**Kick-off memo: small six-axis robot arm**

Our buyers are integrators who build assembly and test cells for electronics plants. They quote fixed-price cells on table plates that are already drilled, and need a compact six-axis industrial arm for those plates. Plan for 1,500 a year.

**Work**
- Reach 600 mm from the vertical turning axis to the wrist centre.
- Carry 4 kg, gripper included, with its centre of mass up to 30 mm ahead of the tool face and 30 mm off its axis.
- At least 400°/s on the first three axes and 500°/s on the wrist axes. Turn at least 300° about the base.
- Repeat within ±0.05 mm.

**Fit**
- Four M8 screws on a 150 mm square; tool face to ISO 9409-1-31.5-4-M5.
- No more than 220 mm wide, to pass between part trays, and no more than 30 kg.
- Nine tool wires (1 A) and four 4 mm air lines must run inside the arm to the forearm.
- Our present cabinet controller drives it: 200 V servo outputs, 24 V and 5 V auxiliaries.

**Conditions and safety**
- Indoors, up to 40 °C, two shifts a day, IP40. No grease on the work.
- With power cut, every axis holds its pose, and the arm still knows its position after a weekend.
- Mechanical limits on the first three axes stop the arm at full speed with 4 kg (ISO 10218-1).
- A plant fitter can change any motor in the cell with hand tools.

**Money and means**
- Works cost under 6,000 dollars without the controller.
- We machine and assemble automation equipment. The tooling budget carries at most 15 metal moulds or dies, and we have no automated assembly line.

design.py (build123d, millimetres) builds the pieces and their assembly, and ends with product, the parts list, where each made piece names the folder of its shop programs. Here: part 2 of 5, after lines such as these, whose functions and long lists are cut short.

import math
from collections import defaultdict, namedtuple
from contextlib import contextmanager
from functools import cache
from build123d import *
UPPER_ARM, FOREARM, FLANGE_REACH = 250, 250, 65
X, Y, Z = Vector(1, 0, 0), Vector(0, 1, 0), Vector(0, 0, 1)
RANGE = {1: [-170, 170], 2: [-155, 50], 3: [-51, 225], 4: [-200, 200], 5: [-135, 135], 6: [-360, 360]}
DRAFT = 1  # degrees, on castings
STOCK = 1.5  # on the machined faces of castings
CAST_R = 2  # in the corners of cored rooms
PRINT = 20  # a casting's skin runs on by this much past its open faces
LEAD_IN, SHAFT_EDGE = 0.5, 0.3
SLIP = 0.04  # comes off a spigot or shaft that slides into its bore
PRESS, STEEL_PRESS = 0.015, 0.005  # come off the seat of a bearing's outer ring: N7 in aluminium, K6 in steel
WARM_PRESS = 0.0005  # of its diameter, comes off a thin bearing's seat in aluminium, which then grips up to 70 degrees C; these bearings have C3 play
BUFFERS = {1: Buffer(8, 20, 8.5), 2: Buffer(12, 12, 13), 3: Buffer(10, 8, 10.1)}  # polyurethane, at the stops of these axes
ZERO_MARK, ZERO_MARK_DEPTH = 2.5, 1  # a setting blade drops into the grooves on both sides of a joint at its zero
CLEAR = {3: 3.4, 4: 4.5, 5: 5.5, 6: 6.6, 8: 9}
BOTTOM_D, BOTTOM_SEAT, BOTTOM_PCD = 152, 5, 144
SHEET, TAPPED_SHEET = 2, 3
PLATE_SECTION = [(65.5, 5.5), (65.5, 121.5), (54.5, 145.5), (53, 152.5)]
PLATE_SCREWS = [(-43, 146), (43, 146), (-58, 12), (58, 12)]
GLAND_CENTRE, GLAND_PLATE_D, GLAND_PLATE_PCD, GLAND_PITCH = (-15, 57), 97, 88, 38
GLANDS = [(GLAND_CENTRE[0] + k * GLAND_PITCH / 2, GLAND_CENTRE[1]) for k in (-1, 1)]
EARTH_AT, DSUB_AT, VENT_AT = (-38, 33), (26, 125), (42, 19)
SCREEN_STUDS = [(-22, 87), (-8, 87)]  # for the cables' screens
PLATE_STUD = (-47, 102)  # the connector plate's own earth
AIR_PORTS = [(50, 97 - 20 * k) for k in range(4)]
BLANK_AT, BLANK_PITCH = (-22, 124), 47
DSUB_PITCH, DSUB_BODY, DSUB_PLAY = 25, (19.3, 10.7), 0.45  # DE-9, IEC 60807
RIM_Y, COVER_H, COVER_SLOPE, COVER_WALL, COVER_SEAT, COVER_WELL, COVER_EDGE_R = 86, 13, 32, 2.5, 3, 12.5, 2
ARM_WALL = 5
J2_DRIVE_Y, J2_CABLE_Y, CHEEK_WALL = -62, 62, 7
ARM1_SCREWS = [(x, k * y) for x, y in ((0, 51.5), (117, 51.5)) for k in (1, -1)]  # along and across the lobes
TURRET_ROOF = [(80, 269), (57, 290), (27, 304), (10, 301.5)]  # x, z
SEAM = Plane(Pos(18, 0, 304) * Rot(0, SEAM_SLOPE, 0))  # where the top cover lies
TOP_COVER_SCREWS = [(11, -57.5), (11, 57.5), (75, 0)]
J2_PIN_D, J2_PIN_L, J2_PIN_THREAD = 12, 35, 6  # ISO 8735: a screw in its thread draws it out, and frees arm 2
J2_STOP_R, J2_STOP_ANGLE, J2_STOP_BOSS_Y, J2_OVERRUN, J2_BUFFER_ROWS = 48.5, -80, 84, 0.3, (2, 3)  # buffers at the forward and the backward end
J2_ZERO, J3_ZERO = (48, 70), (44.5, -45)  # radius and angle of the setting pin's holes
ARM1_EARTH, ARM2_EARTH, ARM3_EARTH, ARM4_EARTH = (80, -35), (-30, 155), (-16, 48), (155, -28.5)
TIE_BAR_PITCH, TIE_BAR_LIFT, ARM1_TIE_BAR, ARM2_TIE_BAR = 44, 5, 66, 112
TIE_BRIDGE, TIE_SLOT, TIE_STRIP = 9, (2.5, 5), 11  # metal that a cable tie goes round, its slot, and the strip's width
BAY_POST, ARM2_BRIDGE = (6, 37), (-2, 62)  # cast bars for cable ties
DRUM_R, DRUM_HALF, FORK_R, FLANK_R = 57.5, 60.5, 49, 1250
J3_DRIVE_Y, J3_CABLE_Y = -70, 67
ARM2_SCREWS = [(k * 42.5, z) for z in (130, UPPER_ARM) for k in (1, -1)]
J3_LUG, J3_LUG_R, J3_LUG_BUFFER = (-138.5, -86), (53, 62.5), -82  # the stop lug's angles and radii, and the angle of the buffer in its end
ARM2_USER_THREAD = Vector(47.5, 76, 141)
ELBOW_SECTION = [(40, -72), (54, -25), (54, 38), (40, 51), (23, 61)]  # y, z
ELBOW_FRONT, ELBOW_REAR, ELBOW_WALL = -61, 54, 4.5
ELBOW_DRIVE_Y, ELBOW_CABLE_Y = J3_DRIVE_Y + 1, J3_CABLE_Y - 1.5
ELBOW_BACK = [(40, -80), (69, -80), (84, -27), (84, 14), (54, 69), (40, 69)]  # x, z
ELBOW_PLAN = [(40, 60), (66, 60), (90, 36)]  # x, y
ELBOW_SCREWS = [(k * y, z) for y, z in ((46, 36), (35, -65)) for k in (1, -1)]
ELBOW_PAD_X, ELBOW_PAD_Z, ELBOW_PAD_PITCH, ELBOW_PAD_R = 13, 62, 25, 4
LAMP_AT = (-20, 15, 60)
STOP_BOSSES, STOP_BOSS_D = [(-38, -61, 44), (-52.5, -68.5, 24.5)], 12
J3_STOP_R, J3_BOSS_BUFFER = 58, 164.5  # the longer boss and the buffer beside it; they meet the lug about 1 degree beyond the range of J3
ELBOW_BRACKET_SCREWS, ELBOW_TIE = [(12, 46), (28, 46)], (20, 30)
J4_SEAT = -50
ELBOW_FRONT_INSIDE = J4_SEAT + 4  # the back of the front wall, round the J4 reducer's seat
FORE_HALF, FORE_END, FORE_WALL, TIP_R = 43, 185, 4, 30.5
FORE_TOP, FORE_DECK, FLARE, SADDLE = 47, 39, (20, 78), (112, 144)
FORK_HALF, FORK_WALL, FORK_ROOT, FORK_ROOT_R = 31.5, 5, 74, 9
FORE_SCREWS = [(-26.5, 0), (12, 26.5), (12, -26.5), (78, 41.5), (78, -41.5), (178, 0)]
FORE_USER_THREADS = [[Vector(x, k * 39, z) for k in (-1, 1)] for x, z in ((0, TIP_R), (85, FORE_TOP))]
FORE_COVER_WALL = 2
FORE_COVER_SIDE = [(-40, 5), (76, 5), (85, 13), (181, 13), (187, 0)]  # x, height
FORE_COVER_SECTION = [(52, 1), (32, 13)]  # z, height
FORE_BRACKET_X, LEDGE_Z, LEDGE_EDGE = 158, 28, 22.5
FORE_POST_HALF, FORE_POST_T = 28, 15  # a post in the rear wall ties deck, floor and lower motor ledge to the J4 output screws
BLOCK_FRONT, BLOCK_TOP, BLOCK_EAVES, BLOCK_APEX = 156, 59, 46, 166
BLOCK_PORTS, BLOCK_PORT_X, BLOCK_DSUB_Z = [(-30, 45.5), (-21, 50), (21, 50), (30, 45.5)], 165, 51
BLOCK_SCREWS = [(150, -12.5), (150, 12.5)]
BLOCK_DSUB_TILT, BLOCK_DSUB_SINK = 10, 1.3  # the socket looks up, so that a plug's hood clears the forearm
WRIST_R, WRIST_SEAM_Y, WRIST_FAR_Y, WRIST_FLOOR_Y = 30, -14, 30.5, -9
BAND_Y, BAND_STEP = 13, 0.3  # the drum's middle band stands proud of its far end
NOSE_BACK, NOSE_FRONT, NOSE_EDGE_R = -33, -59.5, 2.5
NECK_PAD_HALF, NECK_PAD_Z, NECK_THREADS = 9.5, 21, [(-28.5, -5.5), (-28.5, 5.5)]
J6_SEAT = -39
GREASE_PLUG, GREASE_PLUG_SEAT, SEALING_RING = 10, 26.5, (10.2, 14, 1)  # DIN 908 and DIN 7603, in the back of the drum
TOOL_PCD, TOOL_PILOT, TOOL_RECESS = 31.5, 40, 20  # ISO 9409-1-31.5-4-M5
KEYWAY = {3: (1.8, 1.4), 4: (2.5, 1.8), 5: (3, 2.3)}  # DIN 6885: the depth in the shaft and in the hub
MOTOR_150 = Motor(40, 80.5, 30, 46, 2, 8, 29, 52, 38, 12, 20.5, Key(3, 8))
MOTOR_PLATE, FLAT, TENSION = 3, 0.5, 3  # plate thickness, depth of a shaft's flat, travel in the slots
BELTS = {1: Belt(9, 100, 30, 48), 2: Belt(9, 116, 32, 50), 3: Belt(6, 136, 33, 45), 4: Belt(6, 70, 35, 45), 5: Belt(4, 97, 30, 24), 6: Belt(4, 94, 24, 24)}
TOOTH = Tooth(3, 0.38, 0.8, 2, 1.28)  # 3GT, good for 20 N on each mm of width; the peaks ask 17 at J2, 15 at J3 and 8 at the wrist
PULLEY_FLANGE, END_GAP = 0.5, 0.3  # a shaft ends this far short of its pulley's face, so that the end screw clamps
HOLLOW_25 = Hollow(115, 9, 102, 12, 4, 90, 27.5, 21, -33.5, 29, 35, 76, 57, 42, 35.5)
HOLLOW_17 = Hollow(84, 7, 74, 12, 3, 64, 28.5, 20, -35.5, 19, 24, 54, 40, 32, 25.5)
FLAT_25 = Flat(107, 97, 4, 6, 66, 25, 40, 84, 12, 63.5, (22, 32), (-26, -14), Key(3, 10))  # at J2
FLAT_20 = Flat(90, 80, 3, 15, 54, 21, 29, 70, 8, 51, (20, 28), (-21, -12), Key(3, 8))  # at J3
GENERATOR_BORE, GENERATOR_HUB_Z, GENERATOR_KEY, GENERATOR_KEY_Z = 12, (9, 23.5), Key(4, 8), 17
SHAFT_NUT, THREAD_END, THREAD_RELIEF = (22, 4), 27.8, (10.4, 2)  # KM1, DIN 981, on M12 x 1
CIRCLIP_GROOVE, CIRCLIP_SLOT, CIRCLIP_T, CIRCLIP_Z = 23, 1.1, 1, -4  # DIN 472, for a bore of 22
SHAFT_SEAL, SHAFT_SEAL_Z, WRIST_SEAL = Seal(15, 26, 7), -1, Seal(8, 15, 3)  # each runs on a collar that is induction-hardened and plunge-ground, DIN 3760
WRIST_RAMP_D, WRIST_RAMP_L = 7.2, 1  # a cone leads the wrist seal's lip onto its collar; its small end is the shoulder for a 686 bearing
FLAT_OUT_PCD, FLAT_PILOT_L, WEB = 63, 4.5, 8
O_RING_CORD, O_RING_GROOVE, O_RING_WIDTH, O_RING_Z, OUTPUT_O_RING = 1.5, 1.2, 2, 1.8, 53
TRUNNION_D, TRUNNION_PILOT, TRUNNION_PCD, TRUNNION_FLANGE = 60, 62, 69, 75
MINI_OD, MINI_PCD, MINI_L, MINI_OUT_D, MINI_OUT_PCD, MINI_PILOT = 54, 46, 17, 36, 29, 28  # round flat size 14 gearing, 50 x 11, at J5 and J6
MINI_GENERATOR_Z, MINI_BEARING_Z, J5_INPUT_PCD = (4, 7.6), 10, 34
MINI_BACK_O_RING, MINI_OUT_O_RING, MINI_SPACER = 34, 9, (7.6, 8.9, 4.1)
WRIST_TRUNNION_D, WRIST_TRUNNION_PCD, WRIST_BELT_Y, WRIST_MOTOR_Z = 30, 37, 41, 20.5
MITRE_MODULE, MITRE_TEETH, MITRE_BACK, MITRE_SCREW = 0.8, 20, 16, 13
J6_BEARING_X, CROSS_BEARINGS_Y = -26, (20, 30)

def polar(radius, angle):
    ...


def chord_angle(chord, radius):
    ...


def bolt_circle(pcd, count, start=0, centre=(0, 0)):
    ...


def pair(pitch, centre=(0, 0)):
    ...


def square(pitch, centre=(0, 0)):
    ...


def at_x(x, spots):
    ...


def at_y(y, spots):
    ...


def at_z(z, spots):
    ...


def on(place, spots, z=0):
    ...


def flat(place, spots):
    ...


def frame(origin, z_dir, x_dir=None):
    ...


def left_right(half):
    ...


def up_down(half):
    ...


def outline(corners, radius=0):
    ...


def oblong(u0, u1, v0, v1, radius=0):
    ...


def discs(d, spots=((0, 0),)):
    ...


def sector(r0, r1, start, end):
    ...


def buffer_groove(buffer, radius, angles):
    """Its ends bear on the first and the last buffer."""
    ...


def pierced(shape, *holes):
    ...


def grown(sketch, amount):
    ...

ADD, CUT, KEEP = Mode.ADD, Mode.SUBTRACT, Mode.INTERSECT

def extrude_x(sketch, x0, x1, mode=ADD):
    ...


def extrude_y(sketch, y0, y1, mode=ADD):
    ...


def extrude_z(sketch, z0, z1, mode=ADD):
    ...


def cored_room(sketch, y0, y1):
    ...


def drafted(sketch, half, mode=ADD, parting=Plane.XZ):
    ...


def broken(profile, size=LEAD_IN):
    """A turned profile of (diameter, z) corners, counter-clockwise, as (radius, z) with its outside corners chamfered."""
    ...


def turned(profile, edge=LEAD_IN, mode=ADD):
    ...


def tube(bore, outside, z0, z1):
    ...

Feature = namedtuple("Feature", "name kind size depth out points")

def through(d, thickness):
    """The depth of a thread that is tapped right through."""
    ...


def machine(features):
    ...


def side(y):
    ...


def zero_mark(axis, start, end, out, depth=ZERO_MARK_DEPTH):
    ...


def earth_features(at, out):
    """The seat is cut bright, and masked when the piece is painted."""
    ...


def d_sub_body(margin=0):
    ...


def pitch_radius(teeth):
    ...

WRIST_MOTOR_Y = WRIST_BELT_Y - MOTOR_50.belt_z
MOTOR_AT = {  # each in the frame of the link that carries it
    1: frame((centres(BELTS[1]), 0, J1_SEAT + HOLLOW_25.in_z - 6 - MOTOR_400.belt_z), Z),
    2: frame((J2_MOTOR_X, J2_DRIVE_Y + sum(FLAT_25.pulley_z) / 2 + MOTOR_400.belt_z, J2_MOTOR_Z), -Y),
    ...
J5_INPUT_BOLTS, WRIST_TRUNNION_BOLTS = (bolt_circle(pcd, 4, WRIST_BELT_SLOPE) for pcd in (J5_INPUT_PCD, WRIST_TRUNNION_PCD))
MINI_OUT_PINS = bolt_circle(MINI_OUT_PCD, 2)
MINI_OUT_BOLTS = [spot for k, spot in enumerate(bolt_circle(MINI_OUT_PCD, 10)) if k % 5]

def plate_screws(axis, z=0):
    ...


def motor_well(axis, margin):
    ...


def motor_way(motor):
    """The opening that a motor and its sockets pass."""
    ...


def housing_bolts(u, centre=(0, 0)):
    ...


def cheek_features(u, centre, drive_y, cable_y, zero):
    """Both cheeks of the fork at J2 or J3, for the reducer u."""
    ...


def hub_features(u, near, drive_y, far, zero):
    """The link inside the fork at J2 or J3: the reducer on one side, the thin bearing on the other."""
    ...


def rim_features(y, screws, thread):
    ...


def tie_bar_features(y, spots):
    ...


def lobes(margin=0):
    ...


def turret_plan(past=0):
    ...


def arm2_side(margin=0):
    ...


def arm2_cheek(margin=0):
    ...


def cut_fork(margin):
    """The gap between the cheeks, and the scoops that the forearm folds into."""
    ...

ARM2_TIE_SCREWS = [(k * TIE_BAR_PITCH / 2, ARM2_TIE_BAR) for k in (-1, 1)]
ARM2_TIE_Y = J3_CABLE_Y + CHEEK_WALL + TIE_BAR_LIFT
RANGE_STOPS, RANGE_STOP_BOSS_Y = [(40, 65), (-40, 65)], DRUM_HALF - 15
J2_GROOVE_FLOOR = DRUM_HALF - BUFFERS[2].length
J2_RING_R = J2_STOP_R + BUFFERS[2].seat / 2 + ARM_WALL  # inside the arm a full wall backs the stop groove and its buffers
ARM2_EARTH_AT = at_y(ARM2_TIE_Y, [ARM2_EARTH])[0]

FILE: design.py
@cache
def arm2_casting():
    near, far, motor = J3_DRIVE_Y - CHEEK_WALL - STOCK, J3_CABLE_Y + CHEEK_WALL + STOCK, Plane(MOTOR_AT[3])
    web = J2_DRIVE_Y + FLAT_25.length + WEB
    with BuildPart() as room:
        add(cored_room(arm2_side(-ARM_WALL), ARM_WALL - DRUM_HALF, DRUM_HALF - ARM_WALL))
        extrude_y(arm2_cheek(-ARM_WALL), motor.origin.Y + 7, J3_CABLE_Y)
        cut_fork(ARM_WALL)
        extrude_y(discs(2 * DRUM_R + 3), -DRUM_HALF, web, CUT)  # the reducer's cup
        extrude_y(discs(32), web, web + 3, CUT)
        extrude_y(discs(2 * J2_RING_R), J2_GROOVE_FLOOR - 4, DRUM_HALF, CUT)  # the thin bearing's ring
        for k in (-1, 1):
            extrude_y(discs(16, RANGE_STOPS), k * RANGE_STOP_BOSS_Y, k * DRUM_HALF, CUT)
        extrude_x(discs(8, [ARM2_BRIDGE]), -DRUM_R, DRUM_R, CUT)
    with BuildPart() as cheek_rooms:
        add(cored_room(arm2_cheek(-ARM_WALL), near, -100))
        add(cored_room(arm2_cheek(-ARM_WALL), far, 100))
        extrude_y(discs(9, ARM2_SCREWS), -100, 100, CUT)
        extrude_y(discs(8, ARM2_TIE_SCREWS), far, ARM2_TIE_Y + STOCK, CUT)
        extrude_y(discs(11, [ARM2_EARTH]), far, ARM2_TIE_Y + STOCK, CUT)
        extrude_x(discs(9, [(ARM2_USER_THREAD.Y, ARM2_USER_THREAD.Z)]), ARM2_USER_THREAD.X - 11, ARM2_USER_THREAD.X, CUT)
        extrude(motor.offset(STOCK) * motor_well(3, 3), 15)
        extrude(motor.offset(-8) * motor_way(MOTOR_150), 25)
        ears = [oblong(k * (TIE_BAR_PITCH / 2 - 5), k * 45, ARM2_TIE_BAR - 6, ARM2_TIE_BAR + 6, 5) for k in (-1, 1)]
        extrude_y(pierced(oblong(-30, 30, 73, 142, 18), *ears), J3_CABLE_Y - 1, far)  # cable window, which the tie bar spans
    with BuildPart() as casting:
        extrude_y(arm2_side(), -DRUM_HALF, DRUM_HALF)
        extrude_y(arm2_cheek(), -RIM_Y - STOCK, RIM_Y + STOCK)
        extrude_y(discs(2 * DRUM_R), -DRUM_HALF - STOCK, DRUM_HALF + STOCK)
        cut_fork(0)
        extrude_y(discs(FLAT_20.od + 1, [(0, UPPER_ARM)]), J3_DRIVE_Y - 1, J3_DRIVE_Y + STOCK)
        lug = pierced(sector(*J3_LUG_R, *J3_LUG), discs(BUFFERS[3].seat, [polar(J3_STOP_R, J3_LUG_BUFFER)]))
        extrude_y(Pos(0, UPPER_ARM) * lug, J3_DRIVE_Y - 1, J3_DRIVE_Y - 1 + BUFFERS[3].length)
        add(room.part, mode=CUT)
        add(cheek_rooms.part, mode=CUT)
    return casting.part


# The turret's pin runs in a groove of the drum, between two rows of buffers at these angles. Beyond their stroke the arm's flank lands flat on the turret.
J2_BUFFER_ANGLES = sorted(J2_STOP_ANGLE + limit + math.copysign(J2_OVERRUN + chord_angle((J2_PIN_D + BUFFERS[2].d) / 2, J2_STOP_R) + k * chord_angle(BUFFERS[2].d, J2_STOP_R), limit)
                          for limit, row in zip(RANGE[2], J2_BUFFER_ROWS) for k in range(row))


def arm2_features():
    return [
        *rim_features(RIM_Y, ARM2_SCREWS, 4),
        *[Feature("drum face", "recess", 2 * DRUM_R + 3, STOCK, Y * k, [Y * k * (DRUM_HALF + STOCK)]) for k in (-1, 1)],
        *hub_features(FLAT_25, -DRUM_HALF, J2_DRIVE_Y, DRUM_HALF, J2_ZERO),
        *cheek_features(FLAT_20, (0, UPPER_ARM), J3_DRIVE_Y, J3_CABLE_Y, J3_ZERO),
        Feature("motor plate seat", "pocket", motor_well(3, 3), STOCK, -Y, Plane(MOTOR_AT[3]).offset(STOCK)),
        Feature("motor plate screws", "tap", 4, through(4, 7), -Y, plate_screws(3)),
        Feature("stop groove", "pocket", buffer_groove(BUFFERS[2], J2_STOP_R, J2_BUFFER_ANGLES), BUFFERS[2].length, Y, side(DRUM_HALF)),
        *tie_bar_features(ARM2_TIE_Y, ARM2_TIE_SCREWS),
        *earth_features(ARM2_EARTH_AT, Y),
        Feature("thread for a user bracket", "tap", 4, 6, X, [ARM2_USER_THREAD]),
        Feature("threads for range stops", "tap", 8, 8, -Y, at_y(-DRUM_HALF, RANGE_STOPS)),
    ]


def make_arm_2():
    with BuildPart() as arm:
        add(arm2_casting())
        machine(arm2_features())
    return arm.part


# ---------------------------------------------------------------- arm 3: the elbow housing

ARM3_BUFFER_AT = at_y(STOP_BOSSES[1][1], [polar(J3_STOP_R, J3_BOSS_BUFFER)])[0]
ARM3_EARTH_AT = at_x(ELBOW_REAR, [ARM3_EARTH])[0]


@cache
def arm3_skin():
    bottom, top = ELBOW_SECTION[0][1], ELBOW_SECTION[-1][1]
    with BuildPart() as skin:
        drafted(outline([(ELBOW_FRONT - 0.5, bottom - 0.7), (ELBOW_REAR + PRINT, bottom - 0.7), (ELBOW_REAR + PRINT, top + 0.4), (-33, top + 0.4), (ELBOW_FRONT - 0.5, 48)], 3), 60)
        extrude_x(outline(left_right([(37, bottom - 10), *ELBOW_SECTION[1:-1], (6, top + 10)]), 3), -70, 90, KEEP)
        drafted(discs(2 * FORK_R + 2.3), 70 + PRINT)
        with BuildSketch(Plane.XY.offset(top - 3)) as pad:
            add(Pos(ELBOW_PAD_X, 0) * outline(left_right([(17.5, -17.5), (17.8, 0), (17.5, 17.5)])))
            fillet(pad.vertices().filter_by(lambda v: abs(v.Y) > 1), ELBOW_PAD_R)
        extrude(amount=ELBOW_PAD_Z + STOCK - top + 3)
        for x, y, z in STOP_BOSSES:
            extrude(side(-40) * discs(STOP_BOSS_D, [(x, z)]), -40 - y, taper=DRAFT)
        extrude(side(-44) * discs(BUFFERS[3].d - 0.6, [polar(J3_STOP_R, J3_BOSS_BUFFER)]), -44 - STOP_BOSSES[0][1], taper=DRAFT)  # the buffer's pedestal
    return skin.part


@cache
def arm3_casting():
    web, ledge, motor_z = J3_DRIVE_Y + FLAT_20.length + WEB, MOTOR_AT[4].position.X - MOTOR_PLATE, MOTOR_AT[4].position.Z
    with BuildPart() as room:
        extrude_x(grown(outline(left_right(ELBOW_SECTION), 7), -ELBOW_WALL), ELBOW_FRONT + ELBOW_WALL, 90)
        extrude_y(outline([(-70, 38), (-30, 57.5), (-70, 70)]), -60, 60, CUT)
        extrude_x(discs(HOLLOW_17.od + 10), -70, J4_SEAT + 8, CUT)  # the J4 reducer's seat
        extrude_x(oblong(-60, 60, -25, 70), -70, ELBOW_FRONT_INSIDE, CUT)
        extrude_y(discs(2 * FORK_R + 1), -60, web, CUT)  # the J3 reducer's cup
        extrude_y(discs(32), web, web + 3, CUT)
        extrude_x(discs(11, ELBOW_SCREWS), ELBOW_REAR - 12, 90, CUT)
        extrude_x(oblong(7, 36, 41.5, 70, 3), ELBOW_REAR - 9, 90, CUT)
        extrude_x(Pos(*ARM3_EARTH) * oblong(-5.5, 5.5, -5.5, 20, 3), ELBOW_REAR - 7, 90, CUT)
        extrude_z(discs(10, square(ELBOW_PAD_PITCH, (ELBOW_PAD_X, 0))), ELBOW_PAD_Z - 11, 70, CUT)
        for k in (-1, 1):
            extrude_x(oblong(k * 21.5, k * 60, motor_z - 7, motor_z + 7, 3), ledge - 6, ledge - 1, CUT)  # motor ledges
        extrude_x(discs(9, [(p.Y, p.Z) for p in plate_screws(4)]), ledge - 2, ledge + STOCK, CUT)
    with BuildPart() as casting:
        add(arm3_skin())
        extrude_z(oblong(-80, ELBOW_REAR + STOCK, ELBOW_DRIVE_Y - STOCK, ELBOW_CABLE_Y + STOCK), -90, 90, KEEP)
        add(room.part, mode=CUT)
    return casting.part


def arm3_features():
    return [
        Feature("drum face", "face", None, STOCK, -Y, [Y * ELBOW_DRIVE_Y]),
        Feature("drum face", "face", None, STOCK, Y, [Y * ELBOW_CABLE_Y]),
        *hub_features(FLAT_20, ELBOW_DRIVE_Y, J3_DRIVE_Y, ELBOW_CABLE_Y, J3_ZERO),
        Feature("buffer seat", "recess", BUFFERS[3].seat, BUFFERS[3].length + 0.5, -Y, [ARM3_BUFFER_AT]),
        *[Feature("thread for a range stop", "tap", 5, 7, -Y, [Vector(boss)]) for boss in STOP_BOSSES],
        Feature("J4 reducer seat", "recess", HOLLOW_17.od + 2, 12, -X, [X * (J4_SEAT - 12)]),
        Feature("J4 reducer bore", "bore", HOLLOW_17.body, 10, -X, [X * J4_SEAT]),
        Feature("J4 reducer screws", "tap", 3, 6, -X, at_x(J4_SEAT, bolt_circle(HOLLOW_17.pcd, 12))),
        Feature("cover rim", "face", None, STOCK, X, [X * ELBOW_REAR]),
        Feature("cover screws", "tap", 4, 6.5, X, at_x(ELBOW_REAR, ELBOW_SCREWS)),
        Feature("cable bracket screws", "tap", 3, 5, X, at_x(ELBOW_REAR, ELBOW_BRACKET_SCREWS)),
        Feature("earth screw", "tap", 4, through(4, 7), X, [ARM3_EARTH_AT]),
        *[zero_mark(4, (ELBOW_FRONT - 1, 0, k * 41), (ELBOW_FRONT - 1, 0, k * 52), -X, ZERO_MARK_DEPTH + 1) for k in (-1, 1)],
        Feature("motor plate seats", "flat", 10, STOCK, X, plate_screws(4, MOTOR_PLATE - STOCK)),
        Feature("motor plate screws", "tap", 4, through(4, 6), X, plate_screws(4, MOTOR_PLATE)),
        Feature("user pad", "face", None, STOCK, Z, [Z * ELBOW_PAD_Z]),
        Feature("user pad threads", "tap", 4, 7, Z, at_z(ELBOW_PAD_Z, square(ELBOW_PAD_PITCH, (ELBOW_PAD_X, 0)))),
        Feature("lamp seat", "flat", 13, STOCK, Z, [Vector(LAMP_AT) + Z * STOCK]),
        Feature("lamp thread", "tap", 8, through(8, ELBOW_WALL), Z, [Vector(LAMP_AT)]),
    ]


def make_arm_3():
    with BuildPart() as arm:
        add(arm3_casting())
        machine(arm3_features())
    return arm.part


# ---------------------------------------------------------------- arm 4: the forearm

def forearm_side(end=FORE_END):
    with BuildSketch() as shape:
        with BuildLine():
            Polyline((end, 0), (end, FORE_DECK), (SADDLE[1], FORE_DECK), (SADDLE[0], FORE_TOP), (FLARE[1], FORE_TOP))
            TangentArc((FLARE[1], FORE_TOP), (FLARE[0], TIP_R), tangent=(1, 0), tangent_from_first=False)
            Line((FLARE[0], TIP_R), (0, TIP_R))
            CenterArc((0, 0), TIP_R, 90, 90)
            mirror(about=Plane.XZ)
        make_face()
    return shape.sketch


@cache
def arm4_casting():
    inside, floor = grown(forearm_side(), -FORE_WALL), FORK_HALF + FORK_WALL + 1
    with BuildPart() as gap:
        extrude_z(oblong(-60, FORK_ROOT + 9, -FORK_HALF - 0.5, FORK_HALF, 22), -60, 60)
        extrude_y(outline(up_down([(110, FORE_TOP + 8), (FORK_ROOT, FORE_TOP - 2)]), FORK_ROOT_R), -50, 50, CUT)
    with BuildPart() as room:
        extrude_y(inside, -50, 50)
        for axis in (5, 6):
            extrude(Plane(MOTOR_AT[axis]).offset(-70) * motor_well(axis, 0.6), 100)
        extrude_y(outline(up_down([(-40, 57), (100, 57), (FORK_ROOT + 5, 36)])), -floor, floor, CUT)
        extrude_x(discs(HOLLOW_17.body + 10), FORE_END - 9, FORE_END, CUT)
        extrude_x(oblong(-FORE_POST_HALF, FORE_POST_HALF, -FORE_DECK, FORE_DECK), FORE_END - FORE_POST_T, FORE_END, CUT)
        for k, end in ((-1, 148), (1, 172)):
            extrude_y(discs(7.5, FORE_SCREWS), k * FORK_HALF, k * 50, CUT)
            extrude_y(oblong(126, end, -k * LEDGE_EDGE, -k * 60, 2), k * (WRIST_MOTOR_Y - 7), k * (WRIST_MOTOR_Y + STOCK), CUT)  # motor ledges
        extrude_y(Pos(*ARM4_EARTH) * oblong(-5.5, 5.5, -20, 5.5, 5), 7 - WRIST_MOTOR_Y, -WRIST_MOTOR_Y - STOCK, CUT)
    with BuildPart() as casting:
        extrude_y(forearm_side(FORE_END + STOCK), -FORE_HALF - STOCK, FORE_HALF + STOCK)
        add(gap.part, mode=CUT)
        extrude_y(discs(2 * WRIST_R - 2), -FORK_HALF - 1, STOCK - FORK_HALF)
        add(room.part, mode=CUT)
        ledge_root = casting.edges().filter_by(Axis.Y).sort_by_distance((FORE_END - FORE_POST_T, WRIST_MOTOR_Y, -LEDGE_EDGE))[0]
        fillet(ledge_root, CAST_R)
    return casting.part


J4_OUTPUT = FOREARM + J4_SEAT - HOLLOW_17.out_z
FORE_BRACKET_SCREWS = [(FORE_BRACKET_X + k * 5, -LEDGE_Z) for k in (-1, 1)]
ARM4_EARTH_AT = at_y(-WRIST_MOTOR_Y, [ARM4_EARTH])[0]


def arm4_features():
    floor = FORK_HALF + FORK_WALL
    return [
        Feature("rear face", "face", None, STOCK, X, [X * FORE_END]),
        Feature("room for the reducer", "recess", HOLLOW_17.body + 2, 3, X, [X * FORE_END]),
        Feature("reducer pilot", "bore", HOLLOW_17.out_d, 2, X, [X * (J4_OUTPUT + 2)]),
        Feature("sleeve seat", "recess", 30.2, 2, X, [X * J4_OUTPUT]),
        Feature("sleeve hole", "drill", 18.5, 10, X, [X * J4_OUTPUT]),
        Feature("output screws", "drill", CLEAR[3], 10, X, at_x(J4_OUTPUT, bolt_circle(HOLLOW_17.out_pcd, 12))),
        Feature("J5 housing seat", "pocket", oblong(-FORK_HALF, -10, -42, 42, 10), 63, -X, Plane.YZ.offset(-31)),
        Feature("way for the driver", "flat", 48, 6, -X, [X * FORK_ROOT]),
        Feature("output screw seat", "flat", 48, STOCK, -X, [X * (J4_OUTPUT - 10)]),
        *rim_features(FORE_HALF, FORE_SCREWS, 3),
        Feature("input housing seat", "recess", J5_INPUT_PCD + 7, 1, -Y, [Y * (-floor - 1)]),
        Feature("input housing bore", "bore", MINI_PILOT, FORK_WALL + 2, -Y, [Y * -floor]),
        Feature("input housing screws", "tap", 3, through(3, FORK_WALL), -Y, on(frame(Y * -floor, -Y), J5_INPUT_BOLTS)),
        Feature("reducer screw seats", "flat", 6.5, 1, -Y, at_y(-floor - 1, bolt_circle(MINI_PCD, 6, 30))),
        Feature("reducer screws", "drill", CLEAR[3], FORK_WALL + 2, -Y, at_y(-floor, bolt_circle(MINI_PCD, 6, 30))),
        Feature("trunnion seat", "recess", 45, 1, Y, [Y * (floor + 1)]),
        Feature("trunnion bore", "bore", WRIST_TRUNNION_D, FORK_WALL + 2, Y, [Y * floor]),
        Feature("trunnion screws", "tap", 3, through(3, FORK_WALL), Y, on(frame(Y * floor, Y), WRIST_TRUNNION_BOLTS)),
        *[Feature("motor plate seat", "pocket", outline([(x, -k * z) for x, z in ((118, 17), (end, 17), (end, 34.7), (143, 34.7), (118, 40.8))], 3), STOCK, Y * k, side(k * (WRIST_MOTOR_Y + STOCK)))
          for k, end in ((-1, 153), (1, 170))],
        *earth_features(ARM4_EARTH_AT, -Y),
        zero_mark(4, (FORE_END, 0, -FORE_DECK - 2), (FORE_END, 0, 8 - FORE_DECK), X),
        zero_mark(5, (0, 2 - FORK_HALF, TIP_R), (0, -FORK_HALF - 3, TIP_R), Z),
        Feature("motor plate screws", "tap", 3, through(3, 7), -Y, plate_screws(5)),
        Feature("motor plate and bracket screws", "tap", 3, through(3, 7), Y, plate_screws(6) + at_y(WRIST_MOTOR_Y, FORE_BRACKET_SCREWS)),
        Feature("opening under the outlet block", "pocket", oblong(159.5, 170.5, -35.5, 35.5, 4), FORE_WALL + 1, Z, Plane.XY.offset(FORE_DECK)),
        Feature("outlet block screws", "tap", 3, through(3, FORE_WALL), Z, at_z(FORE_DECK, BLOCK_SCREWS)),
        *[Feature("threads for user brackets", "tap", 3, through(3, FORE_WALL), Z, spots) for spots in FORE_USER_THREADS],
    ]


def make_arm_4():
    with BuildPart() as arm:
        add(arm4_casting())
        machine(arm4_features())
    return arm.part


BLOCK_DSUB = Pos(BLOCK_FRONT + BLOCK_DSUB_SINK, 0, BLOCK_DSUB_Z) * Rot(0, BLOCK_DSUB_TILT, 0) * frame(Vector(), -X, -Y)

@cache
def outlet_casting():
    parting = Plane.XY.offset(FORE_DECK - STOCK)
    with BuildPart() as casting:
        extrude(parting * oblong(BLOCK_FRONT - STOCK, FORE_END, -FORE_HALF, FORE_HALF, 2), BLOCK_TOP - FORE_DECK + STOCK, taper=2)
        extrude_x(outline(left_right([(FORE_HALF + 21, BLOCK_EAVES - 13), (1, BLOCK_TOP + 13)])), 140, 200, KEEP)
        extrude_y(outline([(FORE_END + 19, BLOCK_EAVES - 13), (147, BLOCK_TOP + 13), (210, 80)]), -50, 50, CUT)
        for k in (-1, 1):  # the back has three facets, which meet in a V
            apex, corner, eaves = Vector(BLOCK_APEX, 0, BLOCK_TOP), Vector(FORE_END, k * FORE_HALF, BLOCK_EAVES), Vector(BLOCK_APEX - 3.5, k * 22, BLOCK_TOP)
            split(bisect_by=Plane(apex, z_dir=(corner - apex).cross(eaves - apex) * k), keep=Keep.BOTTOM)
        extrude(parting * oblong(SADDLE[1] + 1, BLOCK_FRONT + 3, -17, 17, 3), 2.5 + 2 * STOCK, taper=2)
    return casting.part


def outlet_features():
    seat = Plane(BLOCK_DSUB)
    return [
        Feature("underside", "face", None, STOCK, -Z, [Z * FORE_DECK]),
        Feature("foot screws", "drill", CLEAR[3], 4.5, -Z, at_z(FORE_DECK, BLOCK_SCREWS)),
        Feature("way for the user wires", "pocket", oblong(160, 170, -9, 9, 3), 11, -Z, Plane.XY.offset(FORE_DECK)),
        *[Feature("air passage", "drill", 3, z - FORE_DECK, -Z, [Vector(BLOCK_PORT_X, y, FORE_DECK)]) for y, z in BLOCK_PORTS],
        Feature("inner fittings", "tap", 5, 4.5, -Z, at_z(FORE_DECK, [(BLOCK_PORT_X, y) for y, z in BLOCK_PORTS])),
        Feature("front face and foot", "pocket", oblong(140, BLOCK_FRONT, -52, 52, 5), BLOCK_TOP - FORE_DECK - 2.5, Z, Plane.XY.offset(BLOCK_TOP)),
        Feature("zero mark of J4", "pocket", oblong(178, 190, -1.6, 1.6, 1.5), 7, Z, Plane.XY.offset(BLOCK_EAVES + 6)),
        Feature("D-sub seat", "pocket", oblong(-16.3, 16.3, -8.5, 13, 2.5), 3, seat.z_dir, seat.offset(3)),
        Feature("D-sub cut-out", "pocket", d_sub_body(DSUB_PLAY), 10, seat.z_dir, seat),
        Feature("jack posts", "tap", 3, 6, seat.z_dir, on(BLOCK_DSUB, pair(DSUB_PITCH))),
        Feature("air passages", "drill", 3, BLOCK_PORT_X - BLOCK_FRONT + 1, -X, at_x(BLOCK_FRONT, BLOCK_PORTS)),
        Feature("outer fittings", "tap", 5, 4.5, -X, at_x(BLOCK_FRONT, BLOCK_PORTS)),
    ]


def make_outlet_block():
    with BuildPart() as block:
        add(outlet_casting())
        machine(outlet_features())
    return block.part


# ---------------------------------------------------------------- wrist

@cache
def wrist_casting():
    with BuildPart() as casting:
        extrude_x(discs(2 * WRIST_R), -70, -30)
        drafted(oblong(NOSE_FRONT - 2, NOSE_BACK, -40, 40), 40, KEEP, Plane.XY)
        fillet(casting.edges().filter_by(GeomType.LINE, reverse=True).filter_by(lambda edge: edge.center().X > NOSE_BACK - 1), NOSE_EDGE_R)
        with BuildPart():
            extrude_y(discs(2 * WRIST_R), -20, BAND_Y)
            extrude_y(discs(2 * (WRIST_R - BAND_STEP)), BAND_Y, 40)
            drafted(oblong(-40, 40, WRIST_SEAM_Y - 2, WRIST_FAR_Y + 2), 40, KEEP, Plane.XY)
        drafted(oblong(NOSE_BACK - 3, -15, WRIST_SEAM_Y + 1, 17), 17, ADD, Plane.XY)
        extrude(oblong(NOSE_BACK - 3, -15, -NECK_PAD_HALF, NECK_PAD_HALF), NECK_PAD_Z, taper=DRAFT)
    return casting.part


def wrist_features():
    return [
        Feature("far face", "face", None, 2, Y, [Y * WRIST_FAR_Y]),
        Feature("gear room", "recess", 38, WRIST_FAR_Y - WRIST_FLOOR_Y, Y, [Y * WRIST_FAR_Y]),
        Feature("thin bearing seat", "bore", 42 * (1 - WARM_PRESS), 7, Y, [Y * WRIST_FAR_Y]),
        Feature("near face", "recess", 2 * WRIST_R + 2, 2, -Y, [Y * (WRIST_SEAM_Y - 2)]),
        Feature("J5 reducer pilot", "bore", MINI_OUT_D, 1.5, -Y, [Y * WRIST_SEAM_Y]),
        Feature("O-ring seat", "recess", MINI_OUT_O_RING + 2 * O_RING_WIDTH, O_RING_GROOVE, -Y, [Y * (WRIST_SEAM_Y + 1.5)]),
        Feature("output screws", "drill", CLEAR[3], 6, -Y, at_y(WRIST_SEAM_Y, MINI_OUT_BOLTS)),
        Feature("nose face", "face", None, 2, -X, [X * NOSE_FRONT]),
        Feature("J6 reducer bore", "bore", MINI_OD, J6_SEAT - NOSE_FRONT, -X, [X * NOSE_FRONT]),
        Feature("shaft hole", "drill", 11, 22, -X, [X * J6_SEAT]),
        Feature("seat of the retainer and its O-ring", "recess", MINI_BACK_O_RING + 2 * O_RING_CORD, O_RING_GROOVE, -X, [X * J6_SEAT]),
        Feature("686 bearing seat", "bore", 13 - PRESS, J6_BEARING_X + 5 - J6_SEAT - O_RING_GROOVE, -X, [X * (J6_SEAT + O_RING_GROOVE)]),
        Feature("J6 reducer screws", "tap", 3, through(3, 6), -X, at_x(J6_SEAT, bolt_circle(MINI_PCD, 6))),
        Feature("threads for a user bracket", "tap", 3, 5, Z, at_z(NECK_PAD_Z, NECK_THREADS)),
        Feature("grease plug seat", "flat", 16, WRIST_R - GREASE_PLUG_SEAT, X, [X * WRIST_R]),
        Feature("grease plug", "tap", GREASE_PLUG, through(GREASE_PLUG, 8), X, [X * GREASE_PLUG_SEAT]),
        zero_mark(5, (0, WRIST_SEAM_Y - 1, WRIST_R), (0, -6, WRIST_R), Z),
        zero_mark(6, (NOSE_FRONT - 1, 0, WRIST_R), (NOSE_BACK + 1, 0, WRIST_R), Z),
    ]


def make_wrist_body():
    with BuildPart() as wrist:
        add(wrist_casting())
        machine(wrist_features())
    return wrist.part


# ---------------------------------------------------------------- moulded covers: each lies on z = 0

def screw_wells(screws, d, seat, away):
    """Cuts a drafted well down to each screw's seat. away gives, for each screw, the angle at which its well opens to the rim."""
    for spot, angle in zip(screws, away):
        with BuildSketch(Plane.XY.offset(seat)) as well:
            with Locations(Pos(*spot) * Rot(0, 0, angle or 0)):
                if angle is None:
                    Circle(d / 2)
                else:
                    SlotCenterPoint((10, 0), (0, 0), d)
        extrude(well.sketch, 40, taper=-1, mode=CUT)


def creases(form):
    """The sharp edges above a cover's rim."""
    def sharp(edge):
        a, b = (face.normal_at(edge @ 0.5) for face in form.faces() if any(edge.is_same(other) for other in face.edges()))
        return a.get_angle(b) > 5

    return form.edges().filter_by(lambda edge: edge.center().Z > 0.1).filter_by(sharp)


Cover = namedtuple("Cover", "form wall screws thread seat")


def cover_shell(cover):
    with BuildPart() as shell:
        add(cover.form(0))
        add(cover.form(cover.wall), mode=CUT)
        extrude_z(discs(CLEAR[cover.thread], cover.screws), 0, cover.seat, CUT)
    return shell.part


@cache
def arm1_cover_form(wall):
    with BuildPart() as form:
        extrude(lobes(-wall / math.cos(math.radians(COVER_SLOPE))), COVER_H - wall, taper=COVER_SLOPE)
        fillet(form.faces().sort_by(Axis.Z)[-1].edges(), 3.5 - wall)
        screw_wells(ARM1_SCREWS, COVER_WELL + 1.6 * wall, -1 if wall else COVER_SEAT, (90, -90, 75, -75))
    return form.part


@cache
def arm2_cover_form(wall):
    with BuildPart() as form:
        extrude(arm2_cheek(-wall / math.cos(math.radians(COVER_SLOPE))), COVER_H - wall, taper=COVER_SLOPE)
        fillet(form.faces().sort_by(Axis.Z)[-1].edges(), 3.5 - wall)
        split(bisect_by=Plane(Pos(0, UPPER_ARM + 33, COVER_H) * Rot(-22, 0, 0)).offset(-wall), keep=Keep.BOTTOM)  # facet over J3
        screw_wells(ARM2_SCREWS, COVER_WELL + 1.6 * wall, -1 if wall else COVER_SEAT, (0, 180, 0, 180))
    return form.part


@cache
def arm4_cover_form(wall):
    with BuildPart() as form:
        extrude(grown(forearm_side(), -wall), 14, taper=3)
        extrude_y(grown(outline([(-40, -9), *FORE_COVER_SIDE, (187, -9)]), -wall), -60, 60, KEEP)
        extrude_x(grown(outline(left_right([(52, -9), FORE_COVER_SECTION[0], (27, 16)])), -wall), -50, 200, KEEP)
        if not wall:  # the low part, over the fork, has a rounded edge
            step, height = FORE_COVER_SIDE[1]
            with BuildPart(mode=KEEP) as rounded:
                extrude(forearm_side(), height, taper=3)
                fillet(rounded.faces().sort_by(Axis.Z)[-1].edges(), COVER_EDGE_R)
                extrude_z(oblong(step, 200, -60, 60), 0, 20)
        screw_wells(FORE_SCREWS, 6.6 + 1.6 * wall, -1 if wall else FORE_COVER_WALL, (180, 90, -90, 90, -90, 0))
    return form.part


@cache
def elbow_cover_form(wall):
    with BuildPart() as form:
        extrude(grown(outline(left_right(ELBOW_SECTION), 4), -wall), 35, taper=1)
        extrude_x(grown(outline([(z, x - ELBOW_REAR) for x, z in ELBOW_BACK], 5), -wall), -70, 70, KEEP)
        extrude_y(grown(outline(left_right([(y, x - ELBOW_REAR) for x, y in ELBOW_PLAN])), -wall), -90, 90, KEEP)
        if not wall:
            fillet(creases(form.part), COVER_EDGE_R)
        screw_wells(ELBOW_SCREWS[:2], 16 + 1.6 * wall, -1 if wall else COVER_SEAT, (35, 145))
        screw_wells(ELBOW_SCREWS[2:], 11 + 1.6 * wall, -1 if wall else COVER_SEAT, (-35, -145))
    return form.part


@cache
def top_cover_form(wall):
    with BuildPart(mode=Mode.PRIVATE) as hood:
        extrude_y(grown(outline([(10, 230), (80, 230), *TURRET_ROOF], 6), -wall), -70, 70)
        extrude_z(grown(turret_plan(past=5), -wall), 220, 320, KEEP)
        if not wall:
            fillet(creases(hood.part).filter_by(lambda edge: edge.center().Z > TURRET_ROOF[0][1] and edge.center().X > TURRET_ROOF[-1][0] + 6), COVER_EDGE_R)
    with BuildPart() as form:
        extrude(oblong(-20, 110, wall - 65.9, 65.9 - wall), 30, taper=1.5)
        add(SEAM.location.inverse() * hood.part, mode=KEEP)
        screw_wells(TOP_COVER_SCREWS, 10 + 1.6 * wall, -1 if wall else COVER_SEAT, (-90, 90, 0))
    return form.part


ARM1_COVER = Cover(arm1_cover_form, COVER_WALL, ARM1_SCREWS, 4, COVER_SEAT)
ARM2_COVER = Cover(arm2_cover_form, COVER_WALL, ARM2_SCREWS, 4, COVER_SEAT)
ARM4_COVER = Cover(arm4_cover_form, FORE_COVER_WALL, FORE_SCREWS, 3, FORE_COVER_WALL)
ELBOW_COVER = Cover(elbow_cover_form, COVER_WALL, ELBOW_SCREWS, 4, COVER_SEAT)
TOP_COVER = Cover(top_cover_form, COVER_WALL, TOP_COVER_SCREWS, 4, COVER_SEAT)


def make_arm_1_cover():
    return cover_shell(ARM1_COVER)


def make_arm_2_cover():
    return cover_shell(ARM2_COVER)


def make_arm_4_cover():
    return cover_shell(ARM4_COVER)


def make_elbow_cover():
    return cover_shell(ELBOW_COVER)


def make_top_cover():
    return cover_shell(TOP_COVER)


# ---------------------------------------------------------------- turned pieces of the joints

def turned_piece(profile, features=(), edge=LEAD_IN, grooves=()):
    with BuildPart() as piece:
        turned(profile, edge)
        for groove in grooves:
            turned(groove, 0, CUT)
        machine(features)
    return piece.part


def shaft_flat(d, z0, z1):
    return Feature("flat", "pocket", oblong(-8, 8, z0, z1, 2), FLAT + 1, X, Plane.YZ.offset(d / 2 + 1))


def keyway(key, d, z):
    half, corner = key.size / 2, key.size / 2 - 0.1
    reach = key.length / 2 + corner
    return Feature(f"keyway {key.size} wide, DIN 6885", "pocket", oblong(-half, half, z - reach, z + reach, corner), KEYWAY[key.size][0], X, Plane.YZ.offset(d / 2))


# Inside J2 and J3, with z inward from the cheek's inner face. A nut clamps the wave generator to the shaft's shoulder.
# The outer bearing, between a lip and a circlip, takes the gear's thrust both ways; the shaft floats in the inner one
def input_shaft_profile(u):
    end, shoulder, seat = u.pulley_z[0] + END_GAP, GENERATOR_HUB_Z[0], GENERATOR_BORE - 0.02
    return [(0, end), (9.98, end), (9.98, CIRCLIP_Z), (13, CIRCLIP_Z), (13, SHAFT_SEAL_Z - 1.5), (SHAFT_SEAL.shaft, SHAFT_SEAL_Z + 1), (SHAFT_SEAL.shaft, shoulder), (seat, shoulder),
            (seat, THREAD_END), (9.98, THREAD_END), (9.98, u.length + 6), (0, u.length + 6)]


NUT_RELIEF = tube(THREAD_RELIEF[0], GENERATOR_BORE, GENERATOR_HUB_Z[1] - THREAD_RELIEF[1], GENERATOR_HUB_Z[1])
CIRCLIP_SEAT = tube(22 - PRESS, CIRCLIP_GROOVE, CIRCLIP_Z, CIRCLIP_Z + CIRCLIP_SLOT)


def input_shaft_features(u):
    return [keyway(GENERATOR_KEY, GENERATOR_BORE, GENERATOR_KEY_Z), keyway(u.key, 10, sum(u.pulley_z) / 2), Feature("end screw", "tap", 4, 8, -Z, [Z * (u.pulley_z[0] + END_GAP)])]


def input_housing_profile(u):
    flange, spigot, nose = u.pilot + 16, u.pilot - SLIP, SHAFT_SEAL_Z + SHAFT_SEAL.width + 1
    return [(19, -11.5), (30, -11.5), (30, -10), (flange, -10), (flange, -CHEEK_WALL), (spigot, -CHEEK_WALL), (spigot, FLAT_PILOT_L - 0.7), (spigot - 1, FLAT_PILOT_L), (32, FLAT_PILOT_L),
            (32, nose), (SHAFT_SEAL.outside, nose), (SHAFT_SEAL.outside, SHAFT_SEAL_Z), (22 - PRESS, SHAFT_SEAL_Z), (22 - PRESS, -10), (19, -10)]


def o_ring_groove(pilot, z=O_RING_Z):
    return tube(pilot - 2 * O_RING_GROOVE, pilot, z - O_RING_WIDTH / 2, z + O_RING_WIDTH / 2)


def input_housing_features(u):
    return [Feature("flange screws", "drill", CLEAR[3], 4, -Z, at_z(-10, housing_bolts(u)))]


def input_housing(u):
    return turned_piece(input_housing_profile(u), input_housing_features(u), grooves=[o_ring_groove(u.pilot), CIRCLIP_SEAT])


# Its shoulder keeps the thin bearing in its seat.
TRUNNION_PROFILE = [(56, -10), (TRUNNION_FLANGE, -10), (TRUNNION_FLANGE, -CHEEK_WALL), (TRUNNION_PILOT - 0.02, -CHEEK_WALL), (TRUNNION_PILOT - 0.02, 1.2), (TRUNNION_D - 0.02, 1.2),
                    (TRUNNION_D - 0.02, 11.5), (56, 11.5), (52, 9.5), (52, -8)]
TRUNNION_FEATURES = [Feature("flange screws", "drill", CLEAR[3], 4, -Z, at_z(-10, bolt_circle(TRUNNION_PCD, 4, 45)))]

# Inside the wrist, with z outward from its centre
J5_SEAT = FORK_HALF - 2
WRIST_WALL_Y, WRIST_PULLEY_W, WRIST_PULLEY_RECESS = FORK_HALF + FORK_WALL, BELTS[5].width + 2, 1.5
WRIST_PULLEY_Y = WRIST_BELT_Y - WRIST_PULLEY_W / 2
WRIST_WASHER_Y = WRIST_PULLEY_Y + WRIST_PULLEY_W - WRIST_PULLEY_RECESS
WRIST_SHAFT_END = WRIST_WASHER_Y - END_GAP
WRIST_PULLEY_SEAT = [shaft_flat(6, WRIST_PULLEY_Y - 0.5, WRIST_SHAFT_END + 2), Feature("end screw", "tap", 3, 6, Z, [Z * WRIST_SHAFT_END])]
J5_HOUSING_PROFILE = [(MINI_OD, 0.5 - WRIST_SEAM_Y), (2 * WRIST_R, 0.5 - WRIST_SEAM_Y), (2 * WRIST_R, FORK_HALF), (MINI_PILOT, FORK_HALF), (MINI_PILOT, J5_SEAT), (MINI_OD, J5_SEAT)]
J5_HOUSING_FEATURES = [Feature("reducer screws", "drill", CLEAR[3], 3, Z, at_z(FORK_HALF, bolt_circle(MINI_PCD, 6, 30))), zero_mark(5, (0, WRIST_R, -WRIST_SEAM_Y - 1), (0, WRIST_R, FORK_HALF + 1), Y)]

# The J5 and J6 shafts run in a 686 bearing before the wave generator and a 684 behind it, whose outer ring a spacer backs.
# Both reducers are filled with strain wave grease, NLGI 2, and closed by O-rings and sealed bearings; a lip seal keeps it from each belt.
# The mitre gears run in the same grease, and get 2 g a year through the plug in the drum's back.
MINI_SHAFT_STEPS = (MINI_GENERATOR_Z[0], MINI_GENERATOR_Z[1] - END_GAP, MINI_BEARING_Z + 4)  # collar, shoulder and tip, from the reducer's back


def wrist_seal_collar(start, bearing):
    return [(5.98, start), (WRIST_SEAL.shaft, start), (WRIST_SEAL.shaft, bearing - WRIST_RAMP_L), (WRIST_RAMP_D, bearing), (5.98, bearing)]


def j5_shaft():
    collar, shoulder, tip = (J5_SEAT - z for z in MINI_SHAFT_STEPS)
    return ([(0, tip), (3.98, tip), (3.98, shoulder), (5.98, shoulder), *wrist_seal_collar(collar, CROSS_BEARINGS_Y[1]), (5.98, WRIST_SHAFT_END), (0, WRIST_SHAFT_END)],
            [shaft_flat(6, shoulder - 2, collar), *WRIST_PULLEY_SEAT])


def j6_shaft():
    collar, shoulder, tip = (z - J6_SEAT for z in MINI_SHAFT_STEPS)
    return ([(0, 7), (5.98, 7), (5.98, -J6_BEARING_X), (8, -J6_BEARING_X), (8, collar), (5.98, collar), (5.98, shoulder), (3.98, shoulder), (3.98, tip), (0, tip)],
            [shaft_flat(6, 5, MITRE_BACK), shaft_flat(6, collar, shoulder + 2)])


def cross_shaft():
    return ([(0, 7), (5.98, 7), *wrist_seal_collar(MITRE_BACK, CROSS_BEARINGS_Y[0]), (5.98, WRIST_SHAFT_END), (0, WRIST_SHAFT_END)],
            [shaft_flat(6, 5, MITRE_BACK), *WRIST_PULLEY_SEAT])


# The J6 reducer shuts its flange in, and its nose holds the outer ring of the J6 shaft's 686 against the gears' thrust.
RETAINER_EDGE = 0.15
J6_RETAINER_PROFILE = [(11, -J6_BEARING_X), (12.9, -J6_BEARING_X), (12.9, -J6_SEAT - O_RING_GROOVE), (MINI_BACK_O_RING - 1, -J6_SEAT - O_RING_GROOVE),
                       (MINI_BACK_O_RING - 1, -J6_SEAT - SLIP), (11, -J6_SEAT - SLIP)]
WRIST_SEAL_GAP = 0.5  # before and behind a seal


def wrist_cartridge(spigot, bearing, flange, bolts):
    """It passes a wall of the forearm's fork, and holds its 686 bearings against a lip, behind a seal. bearing: where the innermost starts."""
    lip, recess, top, seal = CROSS_BEARINGS_Y[1] + 5, WRIST_PULLEY_Y - 0.7, WRIST_WALL_Y + 2, bearing - WRIST_SEAL_GAP
    start = seal - WRIST_SEAL.width - WRIST_SEAL_GAP
    return ([(WRIST_SEAL.outside, start), (spigot - 0.02, start), (spigot - 0.02, WRIST_WALL_Y), (flange, WRIST_WALL_Y), (flange, top), (24, top), (24, recess), (11, recess), (11, lip),
             (13 - PRESS, lip), (13 - PRESS, seal), (WRIST_SEAL.outside, seal)],
            [Feature("flange screws", "drill", CLEAR[3], 3, Z, at_z(top, bolts))])


def wrist_trunnion():
    return wrist_cartridge(WRIST_TRUNNION_D, CROSS_BEARINGS_Y[0], WRIST_TRUNNION_PCD + 7, WRIST_TRUNNION_BOLTS)


def j5_input_housing():
    return wrist_cartridge(MINI_PILOT, CROSS_BEARINGS_Y[1], J5_INPUT_PCD + 6, J5_INPUT_BOLTS)


J5_O_RING_Z = J5_SEAT - 1.2
J5_O_RING_GROOVE = o_ring_groove(MINI_PILOT, J5_O_RING_Z)
J6_OUTPUT, TOOL_SCREW_SEAT = MINI_L - J6_SEAT, FLANGE_REACH - 3.5
DRIVING_PINS, TOOL_FLANGE_BOLTS = MINI_OUT_PINS[1:], [MINI_OUT_BOLTS[k] for k in (1, 2, 5, 6)]
TOOL_FLANGE_PROFILE = [(0, J6_OUTPUT + O_RING_GROOVE), (MINI_OUT_O_RING + 2 * O_RING_WIDTH, J6_OUTPUT + O_RING_GROOVE), (MINI_OUT_O_RING + 2 * O_RING_WIDTH, J6_OUTPUT),
                       (MINI_OUT_D, J6_OUTPUT), (MINI_OUT_D, J6_OUTPUT - 1.5), (46, J6_OUTPUT - 1.5), (46, 0.5 - NOSE_FRONT), (2 * WRIST_R, 0.5 - NOSE_FRONT), (2 * WRIST_R, FLANGE_REACH - 2),
                       (TOOL_PILOT, FLANGE_REACH - 2), (TOOL_PILOT, FLANGE_REACH), (TOOL_RECESS, FLANGE_REACH), (TOOL_RECESS, FLANGE_REACH - 6), (0, FLANGE_REACH - 6)]
TOOL_FLANGE_FEATURES = [
    Feature("tool threads", "tap", 5, through(5, 10.5), Z, at_z(FLANGE_REACH, bolt_circle(TOOL_PCD, 4, 45))),
    Feature("tool pin 5 H7", "ream", 5, 11.5, Z, [Vector(TOOL_PCD / 2, 0, FLANGE_REACH)]),
    Feature("output screws", "drill", CLEAR[3], 10, Z, at_z(FLANGE_REACH, TOOL_FLANGE_BOLTS)),
    Feature("output screw seats", "flat", 6, FLANGE_REACH - TOOL_SCREW_SEAT, Z, at_z(FLANGE_REACH, TOOL_FLANGE_BOLTS)),
    zero_mark(6, (WRIST_R, 0, FLANGE_REACH - 2), (WRIST_R + 3, 0, FLANGE_REACH - 2), Z, 3.5),
    Feature("driving pin", "ream", 3, 4.5, -Z, at_z(J6_OUTPUT, DRIVING_PINS)),
]

J1_SLEEVE_PROFILE = [(24, -71), (27, -71), (27, 0), (44, 0), (44, 2), (27, 2), (27, 5), (24, 5)]
J4_SLEEVE_BORE, J4_SLEEVE_D, J4_SLEEVE_END = 16.5, 18.1, -69  # the harness fills under half of its bore
J4_SLEEVE_PROFILE = [(J4_SLEEVE_BORE, J4_SLEEVE_END), (J4_SLEEVE_D, J4_SLEEVE_END), (J4_SLEEVE_D, 0), (30, 0), (30, 2), (J4_SLEEVE_D, 2), (J4_SLEEVE_D, 9), (J4_SLEEVE_BORE, 9)]
# A bell mouth covers the sleeve's end in the elbow; the sleeve passes the reducer's bore before it goes on.
MOUTH_D, MOUTH_R, MOUTH_L, MOUTH_SOCKET = 26, 4, 5, 5
J4_MOUTH_PROFILE = [(J4_SLEEVE_D + 0.1, -MOUTH_SOCKET), (MOUTH_D, -MOUTH_SOCKET), (MOUTH_D, MOUTH_L), (J4_SLEEVE_BORE + 2 * MOUTH_R, MOUTH_L), (J4_SLEEVE_BORE, MOUTH_L - MOUTH_R),
                    (J4_SLEEVE_BORE, 0), (J4_SLEEVE_D + 0.1, 0)]


def make_j2_input_shaft():
    return turned_piece(input_shaft_profile(FLAT_25), input_shaft_features(FLAT_25), SHAFT_EDGE, [NUT_RELIEF])


def make_j3_input_shaft():
    return turned_piece(input_shaft_profile(FLAT_20), input_shaft_features(FLAT_20), SHAFT_EDGE, [NUT_RELIEF])


def make_j2_input_housing():
    return input_housing(FLAT_25)


def make_j3_input_housing():
    return input_housing(FLAT_20)


def make_trunnion():
    return turned_piece(TRUNNION_PROFILE, TRUNNION_FEATURES)


def make_j5_housing():
    return turned_piece(J5_HOUSING_PROFILE, J5_HOUSING_FEATURES)


def make_j5_shaft():
    return turned_piece(*j5_shaft(), SHAFT_EDGE)


def make_j6_shaft():
    return turned_piece(*j6_shaft(), SHAFT_EDGE)


def make_cross_shaft():
    return turned_piece(*cross_shaft(), SHAFT_EDGE)


def make_wrist_trunnion():
    return turned_piece(*wrist_trunnion())


def make_j5_input_housing():
    return turned_piece(*j5_input_housing(), grooves=[J5_O_RING_GROOVE])


def make_j6_retainer():
    return turned_piece(J6_RETAINER_PROFILE, edge=RETAINER_EDGE)


def make_tool_flange():
    return turned_piece(TOOL_FLANGE_PROFILE, TOOL_FLANGE_FEATURES)


def make_j1_sleeve():
    return turned_piece(J1_SLEEVE_PROFILE)


def make_j4_sleeve():
    return turned_piece(J4_SLEEVE_PROFILE)


def make_j4_bell_mouth():
    with BuildPart() as mouth:
        with BuildSketch(Plane.XZ):
            add(outline(broken(J4_MOUTH_PROFILE, SHAFT_EDGE)))
            with BuildLine():
                flare = CenterArc((J4_SLEEVE_BORE / 2 + MOUTH_R, MOUTH_L - MOUTH_R), MOUTH_R, 90, 90)
                Line(flare @ 1, flare @ 0)
            make_face()
        revolve(axis=Axis.Z)
    return mouth.part


def pulley_od(teeth):
    return round(2 * (pitch_radius(teeth) - TOOTH.land), 2)


def pulley_grooves(teeth):
    with BuildSketch() as grooves:
        with PolarLocations(pulley_od(teeth) / 2 - TOOTH.depth + TOOTH.groove, teeth):
            SlotOverall(2 * TOOTH.groove, TOOTH.groove)
    return grooves.sketch


# Each seats on its reducer's input end at z = 0. The belt slides on from the free end, where nothing stands over the teeth.
HollowPulley = namedtuple("HollowPulley", "unit teeth teeth_z screw_seat profile")
J1_PULLEY_OD, J4_PULLEY_OD = pulley_od(BELTS[1].driven), pulley_od(BELTS[4].driven)
J1_PULLEY = HollowPulley(HOLLOW_25, BELTS[1].driven, (1, 10.5), 10.5,
                         [(HOLLOW_25.bore, 0), (HOLLOW_25.in_d, 0), (HOLLOW_25.in_d, -3), (49, -3), (49, 1), (J1_PULLEY_OD, 1), (J1_PULLEY_OD, 10.5), (HOLLOW_25.bore, 10.5)])
J4_PULLEY = HollowPulley(HOLLOW_17, BELTS[4].driven, (-6, 2.5), 2.5,
                         [(HOLLOW_17.bore, 0), (HOLLOW_17.in_d, 0), (HOLLOW_17.in_d, -6), (J4_PULLEY_OD, -6), (J4_PULLEY_OD, 2.5), (38, 2.5), (38, 6), (33, 6), (33, 2.5), (HOLLOW_17.bore, 2.5)])


def hollow_pulley_features(pulley):
    return [Feature("input screws", "drill", CLEAR[3], pulley.screw_seat + 1, Z, at_z(pulley.screw_seat, bolt_circle(pulley.unit.in_pcd, 6)))]


def hollow_pulley(pulley):
    with BuildPart() as wheel:
        turned(pulley.profile, SHAFT_EDGE)
        extrude_z(pulley_grooves(pulley.teeth), *pulley.teeth_z, CUT)
        machine(hollow_pulley_features(pulley))
    return wheel.part


def make_j1_pulley():
    return hollow_pulley(J1_PULLEY)


def make_j4_pulley():
    return hollow_pulley(J4_PULLEY)


# ---------------------------------------------------------------- sheet pieces

Sheet = namedtuple("Sheet", "blank thickness threads")  # threads: (size, places)


def sheet_piece(sheet):
    with BuildPart() as piece:
        extrude_z(sheet.blank, 0, sheet.thickness)
        for d, spots in sheet.threads:
            extrude_z(discs(d, spots), 0, sheet.thickness, CUT)
    return piece.part


GLAND_PLATE_SCREWS = bolt_circle(GLAND_PLATE_PCD, 4, 60, GLAND_CENTRE)
BASE_BRACKET_AT = Pos(53, 14, BOTTOM_SEAT) * Rot(0, 0, 125)
BRACKET_HOLES = [(0, -5), (0, 5)]


def connector_plate():
    window = Pos(*BLANK_AT) * oblong(-17, 17, -6, 6, 2)
    return Sheet(pierced(outline(left_right(PLATE_SECTION), 2), discs(CLEAR[4], PLATE_SCREWS), discs(79, [GLAND_CENTRE]), discs(12.2, AIR_PORTS + [VENT_AT]), discs(4, [PLATE_STUD]),
                         window, Pos(*DSUB_AT) * d_sub_body(DSUB_PLAY)),
                 TAPPED_SHEET, [(3, GLAND_PLATE_SCREWS + pair(BLANK_PITCH, BLANK_AT) + pair(DSUB_PITCH, DSUB_AT))])


def gland_plate():
    return Sheet(pierced(discs(GLAND_PLATE_D, [GLAND_CENTRE]), discs(25.3, GLANDS), discs(CLEAR[3], GLAND_PLATE_SCREWS), discs(4, [EARTH_AT, *SCREEN_STUDS])), SHEET, [])


def blanking_plate():
    return Sheet(pierced(oblong(-28, 28, -10, 10, 2), discs(CLEAR[3], pair(BLANK_PITCH))), SHEET, [])


def bottom_plate():
    return Sheet(pierced(discs(BOTTOM_D), discs(CLEAR[3], bolt_circle(BOTTOM_PCD, 4, 45))), TAPPED_SHEET, [(3, flat(BASE_BRACKET_AT, BRACKET_HOLES))])


def tie_slot(x):
    return oblong(x, x + TIE_SLOT[0], -TIE_SLOT[1] / 2, TIE_SLOT[1] / 2, 1)


def tie_bar():
    strip = oblong(-TIE_BAR_PITCH / 2 - 5, TIE_BAR_PITCH / 2 + 5, -TIE_STRIP / 2, TIE_STRIP / 2, 2)
    return Sheet(pierced(strip, discs(CLEAR[3], pair(TIE_BAR_PITCH)), tie_slot(TIE_BRIDGE / 2), tie_slot(-TIE_BRIDGE / 2 - TIE_SLOT[0])), SHEET, [])


def elbow_bracket():
    (y0, z), (y1, _), (y, low) = *ELBOW_BRACKET_SCREWS, ELBOW_TIE
    left, right, tip = y - TIE_STRIP / 2, y + TIE_STRIP / 2, low - TIE_BRIDGE / 2
    shape = outline([(y0 - 4.5, z + 4.5), (y0 - 4.5, z - 4.5), (left, z - 9), (left, tip), (right, tip), (right, z - 9), (y1 + 4.5, z - 4.5), (y1 + 4.5, z + 4.5)], 2)
    return Sheet(pierced(shape, discs(CLEAR[3], ELBOW_BRACKET_SCREWS), Pos(y, low) * Rot(0, 0, 90) * tie_slot(TIE_BRIDGE / 2)), SHEET, [])
